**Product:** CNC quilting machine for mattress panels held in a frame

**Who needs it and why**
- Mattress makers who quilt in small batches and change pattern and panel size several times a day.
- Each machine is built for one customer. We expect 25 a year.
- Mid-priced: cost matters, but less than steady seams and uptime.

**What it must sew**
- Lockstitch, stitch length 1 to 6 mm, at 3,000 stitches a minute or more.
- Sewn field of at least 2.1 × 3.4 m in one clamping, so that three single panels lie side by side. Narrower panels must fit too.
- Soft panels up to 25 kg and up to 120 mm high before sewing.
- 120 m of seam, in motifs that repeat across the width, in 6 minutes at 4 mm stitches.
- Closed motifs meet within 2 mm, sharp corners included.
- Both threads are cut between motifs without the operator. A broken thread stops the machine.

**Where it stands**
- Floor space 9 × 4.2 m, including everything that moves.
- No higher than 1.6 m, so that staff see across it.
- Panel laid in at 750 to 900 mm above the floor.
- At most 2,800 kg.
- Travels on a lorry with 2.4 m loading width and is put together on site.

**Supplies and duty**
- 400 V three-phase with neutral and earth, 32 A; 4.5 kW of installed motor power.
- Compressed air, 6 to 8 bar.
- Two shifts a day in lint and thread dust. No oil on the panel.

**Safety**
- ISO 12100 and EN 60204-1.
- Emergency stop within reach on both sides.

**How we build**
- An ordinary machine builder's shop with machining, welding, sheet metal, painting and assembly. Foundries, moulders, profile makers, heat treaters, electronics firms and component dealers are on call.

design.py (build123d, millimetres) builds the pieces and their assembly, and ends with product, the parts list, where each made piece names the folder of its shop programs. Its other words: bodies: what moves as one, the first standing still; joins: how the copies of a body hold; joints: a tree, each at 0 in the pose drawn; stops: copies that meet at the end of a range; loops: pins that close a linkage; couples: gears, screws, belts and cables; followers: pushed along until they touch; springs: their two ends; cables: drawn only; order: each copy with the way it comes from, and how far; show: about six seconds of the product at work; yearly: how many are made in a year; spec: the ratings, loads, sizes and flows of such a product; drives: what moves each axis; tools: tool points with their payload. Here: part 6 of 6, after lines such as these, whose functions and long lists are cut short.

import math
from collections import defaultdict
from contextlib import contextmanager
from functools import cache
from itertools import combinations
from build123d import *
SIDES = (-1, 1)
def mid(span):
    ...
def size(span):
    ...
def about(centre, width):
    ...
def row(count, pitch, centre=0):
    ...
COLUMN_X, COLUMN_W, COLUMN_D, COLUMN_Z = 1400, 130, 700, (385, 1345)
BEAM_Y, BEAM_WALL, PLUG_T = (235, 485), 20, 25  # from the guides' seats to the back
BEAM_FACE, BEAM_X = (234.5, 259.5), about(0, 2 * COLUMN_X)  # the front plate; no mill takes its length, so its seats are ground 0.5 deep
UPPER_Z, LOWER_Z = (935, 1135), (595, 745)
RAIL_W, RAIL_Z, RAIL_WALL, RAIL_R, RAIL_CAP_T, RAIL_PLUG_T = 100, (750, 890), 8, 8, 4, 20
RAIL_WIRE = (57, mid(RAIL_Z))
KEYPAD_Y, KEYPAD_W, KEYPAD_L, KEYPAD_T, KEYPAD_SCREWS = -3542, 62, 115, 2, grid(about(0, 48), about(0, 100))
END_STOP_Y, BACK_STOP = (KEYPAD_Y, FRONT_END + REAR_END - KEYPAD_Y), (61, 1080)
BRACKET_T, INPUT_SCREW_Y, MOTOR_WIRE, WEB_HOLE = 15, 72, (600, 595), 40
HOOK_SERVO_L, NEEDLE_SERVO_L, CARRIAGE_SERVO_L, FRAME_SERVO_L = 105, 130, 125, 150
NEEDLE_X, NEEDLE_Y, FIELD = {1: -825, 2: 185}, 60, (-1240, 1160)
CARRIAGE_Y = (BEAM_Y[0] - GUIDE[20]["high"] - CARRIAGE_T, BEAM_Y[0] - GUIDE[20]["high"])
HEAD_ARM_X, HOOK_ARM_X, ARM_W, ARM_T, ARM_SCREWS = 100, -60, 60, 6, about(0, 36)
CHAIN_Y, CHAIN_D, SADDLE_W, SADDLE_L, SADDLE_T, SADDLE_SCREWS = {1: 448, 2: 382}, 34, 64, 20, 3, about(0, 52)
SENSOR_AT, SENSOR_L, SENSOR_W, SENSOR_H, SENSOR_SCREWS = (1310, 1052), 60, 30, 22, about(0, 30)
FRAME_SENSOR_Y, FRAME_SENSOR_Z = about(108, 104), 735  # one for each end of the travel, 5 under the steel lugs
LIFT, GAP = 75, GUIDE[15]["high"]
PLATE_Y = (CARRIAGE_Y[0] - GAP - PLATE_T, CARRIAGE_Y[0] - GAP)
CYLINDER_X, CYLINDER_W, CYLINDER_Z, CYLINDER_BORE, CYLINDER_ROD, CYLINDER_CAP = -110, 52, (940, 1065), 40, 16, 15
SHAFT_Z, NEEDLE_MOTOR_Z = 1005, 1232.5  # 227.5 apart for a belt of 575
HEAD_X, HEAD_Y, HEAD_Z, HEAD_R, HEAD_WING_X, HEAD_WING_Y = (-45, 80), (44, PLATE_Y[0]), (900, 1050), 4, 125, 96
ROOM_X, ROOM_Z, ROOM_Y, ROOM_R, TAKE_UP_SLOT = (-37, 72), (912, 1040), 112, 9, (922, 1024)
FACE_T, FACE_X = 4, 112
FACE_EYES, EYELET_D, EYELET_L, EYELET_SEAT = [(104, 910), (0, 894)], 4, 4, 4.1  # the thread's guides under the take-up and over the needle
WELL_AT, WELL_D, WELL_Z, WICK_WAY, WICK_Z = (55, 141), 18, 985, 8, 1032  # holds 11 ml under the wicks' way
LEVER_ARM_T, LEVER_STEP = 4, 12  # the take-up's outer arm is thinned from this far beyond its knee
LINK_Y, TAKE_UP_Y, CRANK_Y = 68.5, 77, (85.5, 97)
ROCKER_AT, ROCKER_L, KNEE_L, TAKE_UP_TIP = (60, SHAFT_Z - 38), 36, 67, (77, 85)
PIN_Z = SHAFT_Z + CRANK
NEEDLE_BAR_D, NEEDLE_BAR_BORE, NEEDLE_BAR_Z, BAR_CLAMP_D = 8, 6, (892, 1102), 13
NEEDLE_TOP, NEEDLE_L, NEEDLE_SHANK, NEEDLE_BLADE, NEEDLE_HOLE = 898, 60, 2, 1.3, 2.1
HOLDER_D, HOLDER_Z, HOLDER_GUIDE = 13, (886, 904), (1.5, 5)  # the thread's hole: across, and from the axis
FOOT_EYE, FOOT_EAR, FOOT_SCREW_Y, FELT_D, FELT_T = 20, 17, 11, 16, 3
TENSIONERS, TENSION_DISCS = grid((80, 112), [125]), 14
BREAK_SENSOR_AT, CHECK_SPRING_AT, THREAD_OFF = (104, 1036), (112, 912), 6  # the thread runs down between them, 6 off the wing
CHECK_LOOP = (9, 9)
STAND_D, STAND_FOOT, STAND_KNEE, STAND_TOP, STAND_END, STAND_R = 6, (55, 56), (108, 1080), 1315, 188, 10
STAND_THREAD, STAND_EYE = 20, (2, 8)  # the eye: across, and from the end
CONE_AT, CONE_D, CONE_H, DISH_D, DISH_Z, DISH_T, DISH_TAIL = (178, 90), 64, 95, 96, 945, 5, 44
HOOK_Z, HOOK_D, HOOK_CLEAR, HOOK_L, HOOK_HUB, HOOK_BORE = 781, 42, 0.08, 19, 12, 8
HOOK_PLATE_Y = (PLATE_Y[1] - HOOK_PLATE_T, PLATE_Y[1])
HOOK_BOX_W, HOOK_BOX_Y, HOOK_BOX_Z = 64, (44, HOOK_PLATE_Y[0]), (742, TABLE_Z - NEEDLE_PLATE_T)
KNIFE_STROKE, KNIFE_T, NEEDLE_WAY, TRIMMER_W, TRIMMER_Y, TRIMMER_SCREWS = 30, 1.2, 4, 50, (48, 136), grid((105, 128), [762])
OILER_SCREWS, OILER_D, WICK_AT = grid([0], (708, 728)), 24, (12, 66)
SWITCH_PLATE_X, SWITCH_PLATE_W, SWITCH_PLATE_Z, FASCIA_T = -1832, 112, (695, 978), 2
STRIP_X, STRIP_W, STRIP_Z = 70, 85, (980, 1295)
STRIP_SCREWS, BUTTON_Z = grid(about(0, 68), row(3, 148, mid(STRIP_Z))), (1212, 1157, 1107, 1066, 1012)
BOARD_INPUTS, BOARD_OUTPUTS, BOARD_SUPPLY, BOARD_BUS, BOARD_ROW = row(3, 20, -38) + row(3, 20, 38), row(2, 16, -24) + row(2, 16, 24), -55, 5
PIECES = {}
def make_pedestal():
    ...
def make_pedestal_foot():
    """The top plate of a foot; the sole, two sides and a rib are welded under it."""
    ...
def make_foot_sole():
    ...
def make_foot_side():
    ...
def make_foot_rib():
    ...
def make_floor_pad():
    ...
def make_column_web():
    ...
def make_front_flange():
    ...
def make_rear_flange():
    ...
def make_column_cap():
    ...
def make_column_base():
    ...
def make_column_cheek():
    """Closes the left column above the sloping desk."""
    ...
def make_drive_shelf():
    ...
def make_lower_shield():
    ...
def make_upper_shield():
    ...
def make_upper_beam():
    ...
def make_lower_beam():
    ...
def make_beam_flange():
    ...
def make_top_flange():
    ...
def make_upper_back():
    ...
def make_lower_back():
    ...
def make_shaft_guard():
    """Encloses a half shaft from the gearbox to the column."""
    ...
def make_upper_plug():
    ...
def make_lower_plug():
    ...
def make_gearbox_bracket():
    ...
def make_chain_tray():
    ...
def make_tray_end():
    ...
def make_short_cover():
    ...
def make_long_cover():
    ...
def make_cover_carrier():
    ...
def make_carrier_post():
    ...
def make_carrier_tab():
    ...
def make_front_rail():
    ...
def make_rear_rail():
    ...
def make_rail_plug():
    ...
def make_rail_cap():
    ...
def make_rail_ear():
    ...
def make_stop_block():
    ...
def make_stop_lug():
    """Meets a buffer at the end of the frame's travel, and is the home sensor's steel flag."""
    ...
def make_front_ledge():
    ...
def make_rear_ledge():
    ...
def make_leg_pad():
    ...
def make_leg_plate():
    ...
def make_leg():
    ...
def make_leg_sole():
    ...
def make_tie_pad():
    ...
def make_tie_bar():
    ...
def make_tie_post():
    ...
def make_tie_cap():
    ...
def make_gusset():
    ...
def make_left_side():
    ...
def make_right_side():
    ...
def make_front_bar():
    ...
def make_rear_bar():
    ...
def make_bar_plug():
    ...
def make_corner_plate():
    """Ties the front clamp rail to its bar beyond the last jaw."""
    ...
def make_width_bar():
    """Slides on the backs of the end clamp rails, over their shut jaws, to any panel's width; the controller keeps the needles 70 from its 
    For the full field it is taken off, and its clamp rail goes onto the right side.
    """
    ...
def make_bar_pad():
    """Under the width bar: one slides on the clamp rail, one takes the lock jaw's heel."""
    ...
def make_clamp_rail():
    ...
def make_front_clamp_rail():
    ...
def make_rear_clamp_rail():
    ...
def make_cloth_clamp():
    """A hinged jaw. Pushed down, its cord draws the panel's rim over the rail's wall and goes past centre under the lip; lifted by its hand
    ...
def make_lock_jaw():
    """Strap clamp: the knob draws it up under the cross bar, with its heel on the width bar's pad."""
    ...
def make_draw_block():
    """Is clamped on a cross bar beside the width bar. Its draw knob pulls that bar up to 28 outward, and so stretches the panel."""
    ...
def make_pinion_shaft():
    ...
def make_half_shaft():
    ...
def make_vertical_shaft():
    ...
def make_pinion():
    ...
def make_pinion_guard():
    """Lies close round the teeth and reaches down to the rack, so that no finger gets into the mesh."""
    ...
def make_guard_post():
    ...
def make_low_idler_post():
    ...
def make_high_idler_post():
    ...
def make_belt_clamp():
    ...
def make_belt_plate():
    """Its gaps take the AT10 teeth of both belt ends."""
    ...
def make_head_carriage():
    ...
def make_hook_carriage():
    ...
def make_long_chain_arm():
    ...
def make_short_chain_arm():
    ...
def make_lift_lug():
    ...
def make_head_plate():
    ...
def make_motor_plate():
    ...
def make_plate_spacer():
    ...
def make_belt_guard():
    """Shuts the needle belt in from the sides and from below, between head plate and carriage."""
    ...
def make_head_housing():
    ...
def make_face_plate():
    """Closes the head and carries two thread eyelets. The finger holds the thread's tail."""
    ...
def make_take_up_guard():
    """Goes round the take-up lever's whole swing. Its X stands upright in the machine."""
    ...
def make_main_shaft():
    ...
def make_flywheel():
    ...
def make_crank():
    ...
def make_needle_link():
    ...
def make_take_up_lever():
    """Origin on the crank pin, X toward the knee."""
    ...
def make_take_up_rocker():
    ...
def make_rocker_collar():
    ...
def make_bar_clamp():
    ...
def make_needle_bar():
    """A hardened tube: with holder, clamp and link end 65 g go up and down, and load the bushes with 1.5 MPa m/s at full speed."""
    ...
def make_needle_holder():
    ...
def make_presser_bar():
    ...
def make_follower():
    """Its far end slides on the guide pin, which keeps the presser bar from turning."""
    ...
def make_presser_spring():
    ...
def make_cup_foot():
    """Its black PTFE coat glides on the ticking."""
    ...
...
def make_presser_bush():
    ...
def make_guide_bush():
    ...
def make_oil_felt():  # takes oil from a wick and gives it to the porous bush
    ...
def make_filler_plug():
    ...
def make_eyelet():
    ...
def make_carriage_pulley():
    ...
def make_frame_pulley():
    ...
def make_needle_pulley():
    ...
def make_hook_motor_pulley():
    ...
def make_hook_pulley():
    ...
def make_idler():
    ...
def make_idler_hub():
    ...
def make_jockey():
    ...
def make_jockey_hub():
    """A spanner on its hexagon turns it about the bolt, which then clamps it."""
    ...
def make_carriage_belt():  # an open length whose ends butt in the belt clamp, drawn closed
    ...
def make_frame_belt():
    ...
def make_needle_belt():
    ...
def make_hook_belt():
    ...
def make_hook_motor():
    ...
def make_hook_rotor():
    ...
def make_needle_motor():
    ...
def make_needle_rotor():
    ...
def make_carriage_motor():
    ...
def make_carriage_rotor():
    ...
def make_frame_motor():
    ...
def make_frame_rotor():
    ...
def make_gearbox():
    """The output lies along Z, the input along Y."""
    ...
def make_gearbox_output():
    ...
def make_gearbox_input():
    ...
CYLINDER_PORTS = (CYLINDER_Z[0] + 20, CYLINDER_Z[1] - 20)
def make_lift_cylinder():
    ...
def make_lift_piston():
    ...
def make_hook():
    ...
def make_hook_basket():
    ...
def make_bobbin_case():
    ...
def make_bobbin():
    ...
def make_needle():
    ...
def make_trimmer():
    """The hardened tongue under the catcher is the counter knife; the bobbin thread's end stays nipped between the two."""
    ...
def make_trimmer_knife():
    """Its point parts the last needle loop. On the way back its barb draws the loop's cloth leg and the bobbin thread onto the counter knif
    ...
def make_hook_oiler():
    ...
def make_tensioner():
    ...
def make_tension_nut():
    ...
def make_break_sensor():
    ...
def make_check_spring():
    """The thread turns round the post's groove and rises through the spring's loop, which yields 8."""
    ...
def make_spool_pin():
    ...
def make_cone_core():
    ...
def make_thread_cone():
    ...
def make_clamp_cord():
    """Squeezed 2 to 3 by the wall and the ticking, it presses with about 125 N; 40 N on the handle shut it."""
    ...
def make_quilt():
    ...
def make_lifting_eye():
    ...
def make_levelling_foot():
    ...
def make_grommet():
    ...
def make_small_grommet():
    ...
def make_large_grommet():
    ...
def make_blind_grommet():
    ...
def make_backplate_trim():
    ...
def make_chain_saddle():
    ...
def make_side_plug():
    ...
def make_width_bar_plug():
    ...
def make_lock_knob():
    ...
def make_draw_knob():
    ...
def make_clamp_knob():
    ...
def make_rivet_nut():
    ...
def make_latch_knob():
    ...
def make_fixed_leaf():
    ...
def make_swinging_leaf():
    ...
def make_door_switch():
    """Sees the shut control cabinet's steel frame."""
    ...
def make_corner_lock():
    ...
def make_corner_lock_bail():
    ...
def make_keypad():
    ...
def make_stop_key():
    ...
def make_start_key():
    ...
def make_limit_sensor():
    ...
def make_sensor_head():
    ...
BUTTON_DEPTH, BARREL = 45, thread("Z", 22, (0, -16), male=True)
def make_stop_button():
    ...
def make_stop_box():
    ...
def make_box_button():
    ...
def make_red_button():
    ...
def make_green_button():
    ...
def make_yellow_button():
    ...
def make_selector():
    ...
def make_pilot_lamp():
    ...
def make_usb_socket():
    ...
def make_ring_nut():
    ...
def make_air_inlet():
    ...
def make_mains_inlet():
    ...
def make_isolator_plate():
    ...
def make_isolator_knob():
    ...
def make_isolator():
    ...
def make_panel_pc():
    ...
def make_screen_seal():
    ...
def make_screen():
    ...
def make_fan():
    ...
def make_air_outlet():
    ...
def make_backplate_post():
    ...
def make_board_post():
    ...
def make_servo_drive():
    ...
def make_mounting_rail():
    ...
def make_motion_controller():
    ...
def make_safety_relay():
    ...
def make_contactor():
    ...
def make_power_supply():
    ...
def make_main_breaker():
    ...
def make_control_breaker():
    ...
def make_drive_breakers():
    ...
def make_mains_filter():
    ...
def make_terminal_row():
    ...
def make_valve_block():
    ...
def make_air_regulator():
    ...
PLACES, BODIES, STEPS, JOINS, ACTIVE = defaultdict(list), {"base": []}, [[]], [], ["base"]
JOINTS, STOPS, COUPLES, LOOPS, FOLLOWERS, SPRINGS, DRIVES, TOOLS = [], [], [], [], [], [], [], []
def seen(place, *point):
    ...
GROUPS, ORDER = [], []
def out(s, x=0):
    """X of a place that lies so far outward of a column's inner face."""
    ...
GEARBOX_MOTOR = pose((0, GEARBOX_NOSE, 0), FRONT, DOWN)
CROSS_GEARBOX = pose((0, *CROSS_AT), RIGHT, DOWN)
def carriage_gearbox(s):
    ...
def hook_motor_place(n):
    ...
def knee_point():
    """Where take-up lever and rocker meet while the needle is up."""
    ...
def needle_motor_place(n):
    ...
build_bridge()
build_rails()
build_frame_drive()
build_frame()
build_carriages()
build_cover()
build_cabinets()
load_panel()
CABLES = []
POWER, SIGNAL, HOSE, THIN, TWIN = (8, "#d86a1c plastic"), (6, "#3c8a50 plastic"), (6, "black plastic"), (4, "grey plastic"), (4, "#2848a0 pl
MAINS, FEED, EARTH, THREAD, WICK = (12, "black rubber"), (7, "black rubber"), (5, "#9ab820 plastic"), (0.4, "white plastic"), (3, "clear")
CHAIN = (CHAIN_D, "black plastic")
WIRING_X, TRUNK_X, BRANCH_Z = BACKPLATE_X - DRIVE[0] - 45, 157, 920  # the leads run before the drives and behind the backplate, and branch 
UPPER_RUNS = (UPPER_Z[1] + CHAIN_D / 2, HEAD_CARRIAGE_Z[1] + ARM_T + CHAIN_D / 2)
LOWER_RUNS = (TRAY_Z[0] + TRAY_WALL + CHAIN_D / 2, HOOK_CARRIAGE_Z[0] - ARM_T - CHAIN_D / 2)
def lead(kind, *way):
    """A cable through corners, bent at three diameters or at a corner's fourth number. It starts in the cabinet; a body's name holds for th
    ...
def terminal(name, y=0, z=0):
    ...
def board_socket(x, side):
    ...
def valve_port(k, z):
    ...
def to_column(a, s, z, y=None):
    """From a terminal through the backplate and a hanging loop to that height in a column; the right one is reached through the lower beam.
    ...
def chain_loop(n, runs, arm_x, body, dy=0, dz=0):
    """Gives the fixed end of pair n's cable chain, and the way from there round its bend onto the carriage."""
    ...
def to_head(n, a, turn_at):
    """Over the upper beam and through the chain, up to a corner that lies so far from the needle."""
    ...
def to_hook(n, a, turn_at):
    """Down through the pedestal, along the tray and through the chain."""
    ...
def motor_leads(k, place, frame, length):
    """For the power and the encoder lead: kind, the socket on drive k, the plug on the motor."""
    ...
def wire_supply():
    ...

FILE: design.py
def wire_column(n, s):
    at, rear = lambda x, y, z: (out(s, x), y, z), BUTTON_DEPTH - FASCIA_T
    inputs = [board_socket(x, 1) for x in BOARD_INPUTS[2 * n - 2:2 * n]]
    y = BEAM_FACE[0] - SENSOR_H / 2
    lead(THIN, *to_column(inputs[0], s, BRANCH_Z), at(48, y + 100, BRANCH_Z + 20), at(48, y, BRANCH_Z + 20), at(48, y, SENSOR_AT[1]), (s * (SENSOR_AT[0] + SENSOR_L / 2), y, SENSOR_AT[1]))
    y, z = mid(FRAME_SENSOR_Y), FRAME_SENSOR_Z
    lead(THIN, *to_column(inputs[1], s, z, y), at(100, y, z), at(-SENSOR_H / 2, y, z), at(-SENSOR_H / 2, y - s * (size(FRAME_SENSOR_Y) - SENSOR_L) / 2, z))
    for kind, socket, plug in motor_leads(n, carriage_gearbox(s) * GEARBOX_MOTOR, 80, CARRIAGE_SERVO_L):
        lead(kind, *to_column(socket, s, BRANCH_Z), (*plug[:2], BRANCH_Z), plug)
    for start, y, z in ((terminal("Safety relay", 0, -20 - 10 * n), 120, BUTTON_Z[0]), (terminal("Motion controller", 15 * n - 20, -40), 100, BUTTON_Z[-1])):
        lead(THIN, *to_column(start, s, BRANCH_Z), at(TRUNK_X, y, BRANCH_Z), at(STRIP_X, y, BUTTON_Z[-1]), *[at(STRIP_X, y, z)] * (z > BUTTON_Z[-1]), at(STRIP_X, rear, z))
    for upper, lower in zip(BUTTON_Z[1:], BUTTON_Z[2:]):
        lead(TWIN, "base", *(at(STRIP_X, y, z) for y, z in ((rear, lower + 6), (rear + 28, lower + 6), (rear + 28, upper - 6), (rear, upper - 6))))
    x, z = RAIL_WIRE
    lead(THIN, *to_column(terminal("Motion controller", 15 * n + 15, -40), s, z), at(TRUNK_X, 80, z), at(x, 80, z), at(RAIL_W / 2, KEYPAD_Y, z), at(RAIL_W / 2, KEYPAD_Y, RAIL_Z[1]))
    # The boxed stops lie in series with the strip's: one lead to the front rail's end, one to the column's back and on to the rear rail's end
    top, bend, (near, far), (u, high) = BUTTON_Z[0], rear + 28, END_STOP_Y, BACK_STOP
    lead(THIN, "base", at(STRIP_X + 7, rear, top), at(STRIP_X + 7, bend, top), at(108, bend, top), at(108, bend, z - 5), at(x, bend, z - 5), at(x, near, z - 5), at(RAIL_W, near, z - 5))
    lead(THIN, "base", at(u + 4, rear, top + 7), at(u + 4, bend, top + 7), at(u + 4, bend, 1290), at(u + 4, COLUMN_D - 60, 1290), at(u + 4, COLUMN_D - 60, high), at(u + 4, COLUMN_D, high))
    lead(THIN, "base", at(u - 4, COLUMN_D, high), at(u - 4, COLUMN_D - 40, high), at(x, COLUMN_D - 40, z), at(x, far, z), at(RAIL_W, far, z))


def wire_frame_motor():
    for side, (kind, socket, plug) in zip(SIDES, motor_leads(0, CROSS_GEARBOX * GEARBOX_MOTOR, 80, FRAME_SERVO_L)):
        y, z, along = MOTOR_WIRE[0] + 6 * side, MOTOR_WIRE[1], (BEAM_Y[1] + kind[0] / 2 + 1, LOWER_Z[0] + 20 + 6 * side)
        lead(kind, *to_column(socket, -1, z, y), (out(-1, -50), y, z), (out(-1, -200), *along), (-300, *along), (-150, *plug[1:]), plug)


def wire_pair(n):
    x, head, bow = NEEDLE_X[n], f"head {n}", NEEDLE_MOTOR_Z + 55
    for runs, arm_x, body in ((UPPER_RUNS, HEAD_ARM_X, f"carriage {n}"), (LOWER_RUNS, HOOK_ARM_X, f"hook carriage {n}")):
        anchor, loop = chain_loop(n, runs, arm_x, body)
        lead(CHAIN, "base", anchor, *loop, (x + arm_x - SADDLE_L / 2, CHAIN_Y[n], runs[1]))
    for kind, socket, plug in motor_leads(2 + n, needle_motor_place(n), 60, NEEDLE_SERVO_L):
        way = to_head(n, socket, 10)
        lead(kind, *way, (*way[-1][:2], bow), head, (x + 110, plug[1], bow), (x + 110, *plug[1:]), plug)
    for port, u, z in zip((8, 25), about(CYLINDER_X, 16), CYLINDER_PORTS):
        way, face = to_head(n, valve_port(n - 1, port), u), CARRIAGE_Y[0] - CYLINDER_W
        lead(HOSE, *way, (x + u, face - 20, way[-1][2]), (x + u, face - 20, z), (x + u, face, z))
    (u, z), y, back, solenoid = BREAK_SENSOR_AT, HEAD_WING_Y - 16, PLATE_Y[0] - 12, HEAD_Z[1] + 6
    sensor = [(x + 140, back, z + 70), (x + u, y, z + 70), (x + u, y, z + 9)]
    release = [(x + 132, back, solenoid), (x + TENSIONERS[1][0], back, solenoid), (x + TENSIONERS[1][0], TENSIONERS[1][1] + 12, solenoid)]
    for kind, socket, ends in ((THIN, board_socket(BOARD_INPUTS[3 + n], 1), sensor), (TWIN, board_socket(BOARD_OUTPUTS[1 + n], -1), release)):
        way, down = to_head(n, socket, 20), ends[0][0]
        lead(kind, *way, (*way[-1][:2], bow - 15), (down, way[-1][1], bow - 15), head, (down, back, NEEDLE_MOTOR_Z), *ends)
    lead(TWIN, head, *[(x + u + side * 12, y, solenoid) for (u, y), side in zip(TENSIONERS, (1, -1))])
    well, felt, top = (x + WELL_AT[0], WELL_AT[1]), x + FELT_D / 2, ROOM_Z[1] - FELT_T / 2
    for side, ends in ((-1.5, [(well[0], 100, top), (well[0], NEEDLE_Y, top), (felt, NEEDLE_Y, top)]),
                       (1.5, [(well[0], 100, top - 4), (well[0], 50, top - 4), (well[0], 50, ROOM_Z[0] + FELT_T / 2), (felt, NEEDLE_Y, ROOM_Z[0] + FELT_T / 2)])):
        lead(WICK, head, (well[0] + side, well[1], WELL_Z + 2), (well[0] + side, well[1], WICK_Z), (well[0] + side, ROOM_Y - 4, WICK_Z), *ends)
    wiper = (x + 14, TAKE_UP_Y, top - 1)  # a branch of the upper wick wipes the eyes on the crank pin, which throw oil on the other bearings
    lead(WICK, head, (well[0], TAKE_UP_Y, top), wiper)
    ends = [*motor_leads(4 + n, hook_motor_place(n), 60, HOOK_SERVO_L), (HOSE, valve_port(n + 1, 25), (x + HOOK_BOX_W / 2 + TRIMMER_W, 88, HOOK_Z))]
    for aside, (kind, socket, plug) in zip(row(3, 10, 105), ends):
        way = to_hook(n, socket, -aside - 10)
        lead(kind, *way, (way[-1][0], plug[1], way[-1][2]), (x + aside, plug[1], way[-1][2]), (x + aside, *plug[1:]), plug)
    u, y, z = x + WICK_AT[0], WICK_AT[1], mid([z for _, z in OILER_SCREWS])
    lead(WICK, f"hook carriage {n}", (u, HOOK_PLATE_Y[0] - OILER_D, z), (u, y, z), (u, y, HOOK_Z - HOOK_D / 2 + 1.5))


def thread_needle(n):
    """Cone, stand, tensioner, break sensor, check spring, take-up, two eyelets, needle holder, needle.

    Both of the take-up's guides lie under its stroke: it gives 140 of slack as the loop goes round the basket, and is tight at 70 degrees.
    """
    x, head, knee, back, front = NEEDLE_X[n], f"head {n}", knee_point(), HEAD_WING_Y - THREAD_OFF, HEAD_Y[0] - FACE_T - 1.3
    tip = seen(Pos(x, 0, PIN_Z) * Rot(0, math.degrees(math.atan2(PIN_Z - knee[1], knee[0])), 0), TAKE_UP_TIP[0], 0, TAKE_UP_TIP[1])
    (a, b), discs, stand = TENSIONERS[-1], HEAD_Z[1] + TENSION_DISCS, (x + STAND_END - STAND_EYE[1], STAND_FOOT[1])
    (u, z), (cu, cz), (first, second), guide, eye = BREAK_SENSOR_AT, CHECK_SPRING_AT, FACE_EYES, NEEDLE_Y - HOLDER_GUIDE[1], NEEDLE_TOP - NEEDLE_L + 5
    lead(THREAD, head, (x + CONE_AT[0], CONE_AT[1] - CONE_D / 2 + 2, DISH_Z + CONE_H), (*stand, STAND_TOP - 20), (*stand, STAND_TOP + 6), (stand[0] - 6, stand[1] - 8, STAND_TOP + 6),
         (x + a + 15, b + 10.5, discs), (x + a - 10.5, b + 10.5, discs, 10.5), (x + a - 10.5, b - 10, discs), (x + u + 4.5, back, z + 12), (x + u + 4.5, back, z),
         (x + cu - 5.5, back, cz - 5.5, 5.5), (x + cu + 5.5, back, cz - 5.5, 5.5), (x + cu + CHECK_LOOP[0], back - 4, cz + CHECK_LOOP[1]),
         f"take-up {n}", (tip[0], TAKE_UP_Y + LEVER_ARM_T + 1.3, tip[2]), (tip[0], TAKE_UP_Y - 2.3, tip[2]),
         head, (x + first[0], HEAD_Y[0] + 1.3, first[1]), (x + first[0], front, first[1]), (x + second[0], front, second[1]), (x + second[0], HEAD_Y[0] + 1.3, second[1]),
         f"needle bar {n}", (x, guide, NEEDLE_BAR_Z[0] + 1.3), (x, guide, HOLDER_Z[0] - 1.3), (x, NEEDLE_Y - 2, eye), (x, NEEDLE_Y, eye))


wire_supply()
wire_frame_motor()
for pair, side in zip(NEEDLE_X, SIDES):
    wire_column(pair, side)
    wire_pair(pair)
    thread_needle(pair)

START, DIAMOND, STITCHES = (200, 1600), ((130, 130), (0, 260), (-130, 130), (0, 0)), 2


def sew(side, x, y):
    turned_by, move = 360 * STITCHES * side, {"frame": START[1] + y}
    for n in NEEDLE_X:
        move |= {f"carriage {n}": START[0] + x, f"main shaft {n}": turned_by, f"hook {n}": 2 * turned_by}
    return {"move": move, "seconds": 0.9, "steady": True}


def trim(angle, knife):
    """The last stitch: the catchers go out while the loops are round the baskets, and draw back as the take-ups rise."""
    turned_by, move = 360 * STITCHES * len(DIAMOND) + angle, {}
    for n in NEEDLE_X:
        move |= {f"main shaft {n}": turned_by, f"hook {n}": 2 * turned_by, f"knife {n}": knife}
    return {"move": move, "seconds": 0.2, "steady": True}


def copies(piece, shape):
    return [place * shape for place in PLACES[piece]]


if __name__ == "__main__":
    assembly = Compound(children=[
        *copies("Pedestal", make_pedestal()),  # Pedestal
        *copies("Pedestal foot", make_pedestal_foot()),  # Pedestal foot
        *copies("Foot sole", make_foot_sole()),  # Foot sole
        *copies("Foot side", make_foot_side()),  # Foot side
        *copies("Foot rib", make_foot_rib()),  # Foot rib
        *copies("Floor pad", make_floor_pad()),  # Floor pad
        *copies("Column web", make_column_web()),  # Column web
        *copies("Front flange", make_front_flange()),  # Front flange
        *copies("Rear flange", make_rear_flange()),  # Rear flange
        *copies("Column cap", make_column_cap()),  # Column cap
        *copies("Column base", make_column_base()),  # Column base
        *copies("Column cheek", make_column_cheek()),  # Column cheek
        *copies("Drive shelf", make_drive_shelf()),  # Drive shelf
        *copies("Lower shield", make_lower_shield()),  # Lower shield
        *copies("Upper shield", make_upper_shield()),  # Upper shield
        *copies("Upper beam", make_upper_beam()),  # Upper beam
        *copies("Lower beam", make_lower_beam()),  # Lower beam
        *copies("Beam flange", make_beam_flange()),  # Beam flange
        *copies("Top flange", make_top_flange()),  # Top flange
        *copies("Upper back", make_upper_back()),  # Upper back
        *copies("Lower back", make_lower_back()),  # Lower back
        *copies("Shaft guard", make_shaft_guard()),  # Shaft guard
        *copies("Upper plug", make_upper_plug()),  # Upper plug
        *copies("Lower plug", make_lower_plug()),  # Lower plug
        *copies("Gearbox bracket", make_gearbox_bracket()),  # Gearbox bracket
        *copies("Chain tray", make_chain_tray()),  # Chain tray
        *copies("Tray end", make_tray_end()),  # Tray end
        *copies("Short cover", make_short_cover()),  # Short cover
        *copies("Long cover", make_long_cover()),  # Long cover
        *copies("Cover carrier", make_cover_carrier()),  # Cover carrier
        *copies("Carrier post", make_carrier_post()),  # Carrier post
        *copies("Carrier tab", make_carrier_tab()),  # Carrier tab
        *copies("Front rail", make_front_rail()),  # Front rail
        *copies("Rear rail", make_rear_rail()),  # Rear rail
        *copies("Rail plug", make_rail_plug()),  # Rail plug
        *copies("Rail cap", make_rail_cap()),  # Rail cap
        *copies("Rail ear", make_rail_ear()),  # Rail ear
        *copies("Stop block", make_stop_block()),  # Stop block
        *copies("Stop lug", make_stop_lug()),  # Stop lug
        *copies("Front ledge", make_front_ledge()),  # Front ledge
        *copies("Rear ledge", make_rear_ledge()),  # Rear ledge
        *copies("Leg pad", make_leg_pad()),  # Leg pad
        *copies("Leg plate", make_leg_plate()),  # Leg plate
        *copies("Leg", make_leg()),  # Leg
        *copies("Leg sole", make_leg_sole()),  # Leg sole
        *copies("Tie pad", make_tie_pad()),  # Tie pad
        *copies("Tie bar", make_tie_bar()),  # Tie bar
        *copies("Tie post", make_tie_post()),  # Tie post
        *copies("Tie cap", make_tie_cap()),  # Tie cap
        *copies("Gusset", make_gusset()),  # Gusset
        *copies("Left side", make_left_side()),  # Left side
        *copies("Right side", make_right_side()),  # Right side
        *copies("Front bar", make_front_bar()),  # Front bar
        *copies("Rear bar", make_rear_bar()),  # Rear bar
        *copies("Bar plug", make_bar_plug()),  # Bar plug
        *copies("Corner plate", make_corner_plate()),  # Corner plate
        *copies("Width bar", make_width_bar()),  # Width bar
        *copies("Bar pad", make_bar_pad()),  # Bar pad
        *copies("Clamp rail", make_clamp_rail()),  # Clamp rail

        *copies("Front clamp rail", make_front_clamp_rail()),  # Front clamp rail
        *copies("Rear clamp rail", make_rear_clamp_rail()),  # Rear clamp rail
        *copies("Cloth clamp", make_cloth_clamp()),  # Cloth clamp
        *copies("Lock jaw", make_lock_jaw()),  # Lock jaw
        *copies("Draw block", make_draw_block()),  # Draw block
        *copies("Pinion shaft", make_pinion_shaft()),  # Pinion shaft
        *copies("Half shaft", make_half_shaft()),  # Half shaft
        *copies("Vertical shaft", make_vertical_shaft()),  # Vertical shaft
        *copies("Pinion", make_pinion()),  # Pinion
        *copies("Pinion guard", make_pinion_guard()),  # Pinion guard
        *copies("Guard post", make_guard_post()),  # Guard post
        *copies("Low idler post", make_low_idler_post()),  # Low idler post
        *copies("High idler post", make_high_idler_post()),  # High idler post
        *copies("Belt clamp", make_belt_clamp()),  # Belt clamp
        *copies("Belt plate", make_belt_plate()),  # Belt plate
        *copies("Head carriage", make_head_carriage()),  # Head carriage
        *copies("Hook carriage", make_hook_carriage()),  # Hook carriage
        *copies("Long chain arm", make_long_chain_arm()),  # Long chain arm
        *copies("Short chain arm", make_short_chain_arm()),  # Short chain arm
        *copies("Lift lug", make_lift_lug()),  # Lift lug
        *copies("Head plate", make_head_plate()),  # Head plate
        *copies("Motor plate", make_motor_plate()),  # Motor plate
        *copies("Plate spacer", make_plate_spacer()),  # Plate spacer
        *copies("Belt guard", make_belt_guard()),  # Belt guard
        *copies("Head housing", make_head_housing()),  # Head housing
        *copies("Face plate", make_face_plate()),  # Face plate
        *copies("Take up guard", make_take_up_guard()),  # Take up guard
        *copies("Main shaft", make_main_shaft()),  # Main shaft
        *copies("Flywheel", make_flywheel()),  # Flywheel
        *copies("Crank", make_crank()),  # Crank
        *copies("Needle link", make_needle_link()),  # Needle link
        *copies("Take up lever", make_take_up_lever()),  # Take up lever
        *copies("Take up rocker", make_take_up_rocker()),  # Take up rocker
        *copies("Rocker collar", make_rocker_collar()),  # Rocker collar
        *copies("Bar clamp", make_bar_clamp()),  # Bar clamp
        *copies("Needle bar", make_needle_bar()),  # Needle bar
        *copies("Needle holder", make_needle_holder()),  # Needle holder
        *copies("Presser bar", make_presser_bar()),  # Presser bar
        *copies("Follower", make_follower()),  # Follower
        *copies("Presser spring", make_presser_spring()),  # Presser spring
        *copies("Cup foot", make_cup_foot()),  # Cup foot
        *copies("Foot arm", make_foot_arm()),  # Foot arm
        *copies("Thread stand", make_thread_stand()),  # Thread stand
        *copies("Cone dish", make_cone_dish()),  # Cone dish
        *copies("Hook plate", make_hook_plate()),  # Hook plate
        *copies("Belt hood", make_belt_hood()),  # Belt hood
        *copies("Hook housing", make_hook_housing()),  # Hook housing
        *copies("Hook shaft", make_hook_shaft()),  # Hook shaft
        *copies("Needle plate", make_needle_plate()),  # Needle plate
        *copies("Hook shroud", make_hook_shroud()),  # Hook shroud
        *copies("Basket finger", make_basket_finger()),  # Basket finger
        *copies("Desk shell", make_desk_shell()),  # Desk shell
        *copies("Back shell", make_back_shell()),  # Back shell
        *copies("Guard shell", make_guard_shell()),  # Guard shell
        *copies("Desk rim", make_desk_rim()),  # Desk rim
        *copies("Desk frame", make_desk_frame()),  # Desk frame
        *copies("Guard frame", make_guard_frame()),  # Guard frame
        *copies("Desk panel", make_desk_panel()),  # Desk panel
        *copies("Guard panel", make_guard_panel()),  # Guard panel
        *copies("Bezel", make_bezel()),  # Bezel
        *copies("Switch plate", make_switch_plate()),  # Switch plate
        *copies("Button strip", make_button_strip()),  # Button strip
        *copies("Latch plate", make_latch_plate()),  # Latch plate
        *copies("Backplate", make_backplate()),  # Backplate
        *copies("Interface board", make_interface_board()),  # Interface board
        *copies("Clinch nut", make_clinch_nut()),  # Clinch nut
        *copies("Crank pin", make_crank_pin()),  # Crank pin
        *copies("Knee pin", make_knee_pin()),  # Knee pin
        *copies("Rocker pin", make_rocker_pin()),  # Rocker pin
        *copies("Guide pin", make_guide_pin()),  # Guide pin
        *copies("Frame guide", make_frame_guide()),  # Frame guide
        *copies("Frame block", make_frame_block()),  # Frame block
        *copies("Beam guide", make_beam_guide()),  # Beam guide
        *copies("Beam block", make_beam_block()),  # Beam block
        *copies("Lift guide", make_lift_guide()),  # Lift guide
        *copies("Lift block", make_lift_block()),  # Lift block
        *copies("Buffer", make_buffer()),  # Buffer
        *copies("Rail bumper", make_rail_bumper()),  # Rail bumper
        *copies("Rack", make_rack()),  # Rack
        *copies("Key", make_key()),  # Key
        *copies("Bearing flange", make_bearing_flange()),  # Bearing flange
        *copies("Bearing insert", make_bearing_insert()),  # Bearing insert
        *copies("Main inner ring", make_main_inner_ring()),  # Main inner ring
        *copies("Main outer ring", make_main_outer_ring()),  # Main outer ring
        *copies("Rear inner ring", make_rear_inner_ring()),  # Rear inner ring
        *copies("Rear outer ring", make_rear_outer_ring()),  # Rear outer ring
        *copies("Hook inner ring", make_hook_inner_ring()),  # Hook inner ring
        *copies("Hook outer ring", make_hook_outer_ring()),  # Hook outer ring
        *copies("Eccentric ring", make_eccentric_ring()),  # Eccentric ring
        *copies("Needle bearing", make_needle_bearing()),  # Needle bearing
        *copies("Needle bush", make_needle_bush()),  # Needle bush
        *copies("Presser bush", make_presser_bush()),  # Presser bush
        *copies("Guide bush", make_guide_bush()),  # Guide bush
        *copies("Oil felt", make_oil_felt()),  # Oil felt
        *copies("Filler plug", make_filler_plug()),  # Filler plug
        *copies("Eyelet", make_eyelet()),  # Eyelet
        *copies("Carriage pulley", make_carriage_pulley()),  # Carriage pulley
        *copies("Frame pulley", make_frame_pulley()),  # Frame pulley
        *copies("Needle pulley", make_needle_pulley()),  # Needle pulley
        *copies("Hook motor pulley", make_hook_motor_pulley()),  # Hook motor pulley
        *copies("Hook pulley", make_hook_pulley()),  # Hook pulley
        *copies("Idler", make_idler()),  # Idler
        *copies("Idler hub", make_idler_hub()),  # Idler hub
        *copies("Jockey", make_jockey()),  # Jockey
        *copies("Jockey hub", make_jockey_hub()),  # Jockey hub
        *copies("Carriage belt", make_carriage_belt()),  # Carriage belt
        *copies("Frame belt", make_frame_belt()),  # Frame belt
        *copies("Needle belt", make_needle_belt()),  # Needle belt
        *copies("Hook belt", make_hook_belt()),  # Hook belt
        *copies("Hook motor", make_hook_motor()),  # Hook motor
        *copies("Hook rotor", make_hook_rotor()),  # Hook rotor
        *copies("Needle motor", make_needle_motor()),  # Needle motor
        *copies("Needle rotor", make_needle_rotor()),  # Needle rotor
        *copies("Carriage motor", make_carriage_motor()),  # Carriage motor
        *copies("Carriage rotor", make_carriage_rotor()),  # Carriage rotor
        *copies("Frame motor", make_frame_motor()),  # Frame motor
        *copies("Frame rotor", make_frame_rotor()),  # Frame rotor
        *copies("Gearbox", make_gearbox()),  # Gearbox
        *copies("Gearbox output", make_gearbox_output()),  # Gearbox output
        *copies("Gearbox input", make_gearbox_input()),  # Gearbox input
        *copies("Lift cylinder", make_lift_cylinder()),  # Lift cylinder
        *copies("Lift piston", make_lift_piston()),  # Lift piston
        *copies("Hook", make_hook()),  # Hook
        *copies("Hook basket", make_hook_basket()),  # Hook basket
        *copies("Bobbin case", make_bobbin_case()),  # Bobbin case
        *copies("Bobbin", make_bobbin()),  # Bobbin
        *copies("Needle", make_needle()),  # Needle
        *copies("Trimmer", make_trimmer()),  # Trimmer
        *copies("Trimmer knife", make_trimmer_knife()),  # Trimmer knife
        *copies("Hook oiler", make_hook_oiler()),  # Hook oiler
        *copies("Tensioner", make_tensioner()),  # Tensioner
        *copies("Tension nut", make_tension_nut()),  # Tension nut
        *copies("Break sensor", make_break_sensor()),  # Break sensor
        *copies("Check spring", make_check_spring()),  # Check spring
        *copies("Spool pin", make_spool_pin()),  # Spool pin
        *copies("Cone core", make_cone_core()),  # Cone core
        *copies("Thread cone", make_thread_cone()),  # Thread cone
        *copies("Clamp cord", make_clamp_cord()),  # Clamp cord
        *copies("Quilt", make_quilt()),  # Quilt
        *copies("Lifting eye", make_lifting_eye()),  # Lifting eye
        *copies("Levelling foot", make_levelling_foot()),  # Levelling foot
        *copies("Grommet", make_grommet()),  # Grommet
        *copies("Small grommet", make_small_grommet()),  # Small grommet
        *copies("Large grommet", make_large_grommet()),  # Large grommet
        *copies("Blind grommet", make_blind_grommet()),  # Blind grommet
        *copies("Backplate trim", make_backplate_trim()),  # Backplate trim
        *copies("Chain saddle", make_chain_saddle()),  # Chain saddle
        *copies("Side plug", make_side_plug()),  # Side plug
        *copies("Width bar plug", make_width_bar_plug()),  # Width bar plug
        *copies("Lock knob", make_lock_knob()),  # Lock knob
        *copies("Draw knob", make_draw_knob()),  # Draw knob
        *copies("Clamp knob", make_clamp_knob()),  # Clamp knob
        *copies("Rivet nut", make_rivet_nut()),  # Rivet nut
        *copies("Latch knob", make_latch_knob()),  # Latch knob
        *copies("Fixed leaf", make_fixed_leaf()),  # Fixed leaf
        *copies("Swinging leaf", make_swinging_leaf()),  # Swinging leaf
        *copies("Door switch", make_door_switch()),  # Door switch
        *copies("Corner lock", make_corner_lock()),  # Corner lock
        *copies("Corner lock bail", make_corner_lock_bail()),  # Corner lock bail
        *copies("Keypad", make_keypad()),  # Keypad
        *copies("Stop key", make_stop_key()),  # Stop key
        *copies("Start key", make_start_key()),  # Start key
        *copies("Limit sensor", make_limit_sensor()),  # Limit sensor
        *copies("Sensor head", make_sensor_head()),  # Sensor head
        *copies("Stop button", make_stop_button()),  # Stop button
        *copies("Stop box", make_stop_box()),  # Stop box
        *copies("Box button", make_box_button()),  # Box button
        *copies("Red button", make_red_button()),  # Red button
        *copies("Green button", make_green_button()),  # Green button
        *copies("Yellow button", make_yellow_button()),  # Yellow button
        *copies("Selector", make_selector()),  # Selector
        *copies("Pilot lamp", make_pilot_lamp()),  # Pilot lamp
        *copies("Usb socket", make_usb_socket()),  # Usb socket
        *copies("Ring nut", make_ring_nut()),  # Ring nut
        *copies("Air inlet", make_air_inlet()),  # Air inlet
        *copies("Mains inlet", make_mains_inlet()),  # Mains inlet
        *copies("Isolator plate", make_isolator_plate()),  # Isolator plate
        *copies("Isolator knob", make_isolator_knob()),  # Isolator knob
        *copies("Isolator", make_isolator()),  # Isolator
        *copies("Panel pc", make_panel_pc()),  # Panel pc
        *copies("Screen seal", make_screen_seal()),  # Screen seal
        *copies("Screen", make_screen()),  # Screen
        *copies("Fan", make_fan()),  # Fan
        *copies("Air outlet", make_air_outlet()),  # Air outlet
        *copies("Backplate post", make_backplate_post()),  # Backplate post
        *copies("Board post", make_board_post()),  # Board post
        *copies("Servo drive", make_servo_drive()),  # Servo drive
        *copies("Mounting rail", make_mounting_rail()),  # Mounting rail
        *copies("Motion controller", make_motion_controller()),  # Motion controller
        *copies("Safety relay", make_safety_relay()),  # Safety relay
        *copies("Contactor", make_contactor()),  # Contactor
        *copies("Power supply", make_power_supply()),  # Power supply
        *copies("Main breaker", make_main_breaker()),  # Main breaker
        *copies("Control breaker", make_control_breaker()),  # Control breaker
        *copies("Drive breakers", make_drive_breakers()),  # Drive breakers
        *copies("Mains filter", make_mains_filter()),  # Mains filter
        *copies("Terminal row", make_terminal_row()),  # Terminal row
        *copies("Valve block", make_valve_block()),  # Valve block
        *copies("Air regulator", make_air_regulator()),  # Air regulator
        *copies("Button screw M4x5", make_fastener("Button screw", 4, 5)),  # Button screw M4x5
        *copies("Button screw M4x6", make_fastener("Button screw", 4, 6)),  # Button screw M4x6
        *copies("Button screw M4x8", make_fastener("Button screw", 4, 8)),  # Button screw M4x8
        *copies("Button screw M4x10", make_fastener("Button screw", 4, 10)),  # Button screw M4x10
        *copies("Button screw M4x12", make_fastener("Button screw", 4, 12)),  # Button screw M4x12
        *copies("Button screw M5x8", make_fastener("Button screw", 5, 8)),  # Button screw M5x8
        *copies("Button screw M6x16", make_fastener("Button screw", 6, 16)),  # Button screw M6x16
        *copies("Cap screw M3x6", make_fastener("Cap screw", 3, 6)),  # Cap screw M3x6
        *copies("Cap screw M3x8", make_fastener("Cap screw", 3, 8)),  # Cap screw M3x8
        *copies("Cap screw M4x8", make_fastener("Cap screw", 4, 8)),  # Cap screw M4x8
        *copies("Cap screw M4x10", make_fastener("Cap screw", 4, 10)),  # Cap screw M4x10
        *copies("Cap screw M4x16", make_fastener("Cap screw", 4, 16)),  # Cap screw M4x16
        *copies("Cap screw M4x20", make_fastener("Cap screw", 4, 20)),  # Cap screw M4x20
        *copies("Cap screw M4x25", make_fastener("Cap screw", 4, 25)),  # Cap screw M4x25
        *copies("Cap screw M4x30", make_fastener("Cap screw", 4, 30)),  # Cap screw M4x30
        *copies("Cap screw M4x60", make_fastener("Cap screw", 4, 60)),  # Cap screw M4x60
        *copies("Cap screw M5x10", make_fastener("Cap screw", 5, 10)),  # Cap screw M5x10
        *copies("Cap screw M5x12", make_fastener("Cap screw", 5, 12)),  # Cap screw M5x12
        *copies("Cap screw M5x16", make_fastener("Cap screw", 5, 16)),  # Cap screw M5x16
        *copies("Cap screw M5x20", make_fastener("Cap screw", 5, 20)),  # Cap screw M5x20
        *copies("Cap screw M5x60", make_fastener("Cap screw", 5, 60)),  # Cap screw M5x60
        *copies("Cap screw M6x8", make_fastener("Cap screw", 6, 8)),  # Cap screw M6x8
        *copies("Cap screw M6x10", make_fastener("Cap screw", 6, 10)),  # Cap screw M6x10
        *copies("Cap screw M6x12", make_fastener("Cap screw", 6, 12)),  # Cap screw M6x12
        *copies("Cap screw M6x16", make_fastener("Cap screw", 6, 16)),  # Cap screw M6x16
        *copies("Cap screw M6x20", make_fastener("Cap screw", 6, 20)),  # Cap screw M6x20
        *copies("Cap screw M6x25", make_fastener("Cap screw", 6, 25)),  # Cap screw M6x25
        *copies("Cap screw M6x40", make_fastener("Cap screw", 6, 40)),  # Cap screw M6x40
        *copies("Cap screw M6x45", make_fastener("Cap screw", 6, 45)),  # Cap screw M6x45
        *copies("Cap screw M6x60", make_fastener("Cap screw", 6, 60)),  # Cap screw M6x60
        *copies("Cap screw M8x20", make_fastener("Cap screw", 8, 20)),  # Cap screw M8x20
        *copies("Cap screw M8x25", make_fastener("Cap screw", 8, 25)),  # Cap screw M8x25
        *copies("Cap screw M8x30", make_fastener("Cap screw", 8, 30)),  # Cap screw M8x30
        *copies("Cap screw M8x45", make_fastener("Cap screw", 8, 45)),  # Cap screw M8x45
        *copies("Cap screw M10x25", make_fastener("Cap screw", 10, 25)),  # Cap screw M10x25
        *copies("Cap screw M10x90", make_fastener("Cap screw", 10, 90)),  # Cap screw M10x90
        *copies("Cap screw M12x40", make_fastener("Cap screw", 12, 40)),  # Cap screw M12x40
        *copies("Cap screw M16x40", make_fastener("Cap screw", 16, 40)),  # Cap screw M16x40
        *copies("Cap screw M16x50", make_fastener("Cap screw", 16, 50)),  # Cap screw M16x50
        *copies("Dowel 3x12", make_fastener("Dowel", 3, 12)),  # Dowel 3x12
        *copies("Dowel 6x10", make_fastener("Dowel", 6, 10)),  # Dowel 6x10
        *copies("Dowel 6x20", make_fastener("Dowel", 6, 20)),  # Dowel 6x20
        *copies("Dowel 12x40", make_fastener("Dowel", 12, 40)),  # Dowel 12x40
        *copies("Hex bolt M12x70", make_fastener("Hex bolt", 12, 70)),  # Hex bolt M12x70
        *copies("Hex bolt M12x100", make_fastener("Hex bolt", 12, 100)),  # Hex bolt M12x100
        *copies("Hex bolt M14x30", make_fastener("Hex bolt", 14, 30)),  # Hex bolt M14x30
        *copies("Hex bolt M14x55", make_fastener("Hex bolt", 14, 55)),  # Hex bolt M14x55
        *copies("Hex bolt M14x120", make_fastener("Hex bolt", 14, 120)),  # Hex bolt M14x120
        *copies("Hex bolt M16x35", make_fastener("Hex bolt", 16, 35)),  # Hex bolt M16x35
        *copies("Hex bolt M16x100", make_fastener("Hex bolt", 16, 100)),  # Hex bolt M16x100
        *copies("Nut M4", make_fastener("Nut", 4)),  # Nut M4
        *copies("Nut M6", make_fastener("Nut", 6)),  # Nut M6
        *copies("Nut M12", make_fastener("Nut", 12)),  # Nut M12
        *copies("Nut M14", make_fastener("Nut", 14)),  # Nut M14
        *copies("Nut M16", make_fastener("Nut", 16)),  # Nut M16
        *copies("Set screw M3x5", make_fastener("Set screw", 3, 5)),  # Set screw M3x5
        *copies("Set screw M4x4", make_fastener("Set screw", 4, 4)),  # Set screw M4x4
        *copies("Set screw M4x6", make_fastener("Set screw", 4, 6)),  # Set screw M4x6
        *copies("Set screw M5x5", make_fastener("Set screw", 5, 5)),  # Set screw M5x5
        *copies("Set screw M5x6", make_fastener("Set screw", 5, 6)),  # Set screw M5x6
        *copies("Set screw M6x6", make_fastener("Set screw", 6, 6)),  # Set screw M6x6
        *copies("Set screw M6x10", make_fastener("Set screw", 6, 10)),  # Set screw M6x10
        *copies("Set screw M6x20", make_fastener("Set screw", 6, 20)),  # Set screw M6x20
        *copies("Sunk screw M4x12", make_fastener("Sunk screw", 4, 12)),  # Sunk screw M4x12
        *copies("Sunk screw M4x16", make_fastener("Sunk screw", 4, 16)),  # Sunk screw M4x16
        *copies("Sunk screw M4x35", make_fastener("Sunk screw", 4, 35)),  # Sunk screw M4x35
        *copies("Sunk screw M5x16", make_fastener("Sunk screw", 5, 16)),  # Sunk screw M5x16
        *copies("Sunk screw M6x20", make_fastener("Sunk screw", 6, 20)),  # Sunk screw M6x20
        *copies("Sunk screw M6x25", make_fastener("Sunk screw", 6, 25)),  # Sunk screw M6x25
        *copies("Washer M5", make_fastener("Washer", 5)),  # Washer M5
        *copies("Washer M12", make_fastener("Washer", 12)),  # Washer M12
    ])

product = {
    "name": "Two-head CNC frame quilting machine",
    "yearly": 25,
    "pieces": PIECES,
    "bodies": BODIES,
    "joins": JOINS,
    "joints": JOINTS,
    "stops": STOPS,
    "loops": LOOPS,
    "couples": COUPLES,
    "followers": FOLLOWERS,
    "springs": SPRINGS,
    "drives": DRIVES,
    "tools": TOOLS,
    # 400 V 3N 32 A: inlet, terminals, isolator, main breaker, filter, contactor, seven breakers of 10 A
    # Earth: from the terminals to a screw each on backplate, cabinet and column, and in each power lead to its motor
    # 230 V, phase to neutral: seven servo drives, 6 A rated and 18 A peak; to each motor a 4 x 1.5 mm2 power lead and an encoder lead
    # 24 V 10 A, from the power supply behind its 6 A breaker: controller, safety relay, interface board, panel PC, fan, pilot lamp
    # 5 V, from the board's regulator: its processor and RS-485 driver
    # Board inputs: four home sensors, two thread break sensors. Board outputs: two lift valves; two trimmer valves, each with its head's two tension solenoids
    # Controller inputs: two button strips, two keypads. Fieldbus: from the controller to each drive in turn
    # Stop: eight mushroom buttons, four in series on each side, and the cabinet's door switch, safety relay, then the contactor's coil, the drives' safe torque off and the dump valve. No motor has a brake
    # Ends of travel and the gap between the heads: kept by the controller from the absolute encoders, with the buffers behind it
    # Air, 6 to 8 bar: inlet, regulator, valve block, two hoses to each lift cylinder and one to each trimmer
    "cables": CABLES,
    "order": ORDER + STEPS[0],
    "show": [
        {"move": {"head 1": LIFT, "head 2": LIFT}, "seconds": 0.4},
        {"move": {"frame": START[1], "carriage 1": START[0], "carriage 2": START[0]}, "seconds": 1.4},
        {"move": {"head 1": 0, "head 2": 0}, "seconds": 0.4},
        *[sew(k + 1, x, y) for k, (x, y) in enumerate(DIAMOND)],
        *[trim(angle, knife) for angle, knife in ((260, 0), (310, KNIFE_STROKE), (420, 0))],
        {"move": {"head 1": LIFT, "head 2": LIFT}, "seconds": 0.6},
    ],
    "spec": {"grams": 2450000, "volts": 400, "watts": 4500},
}
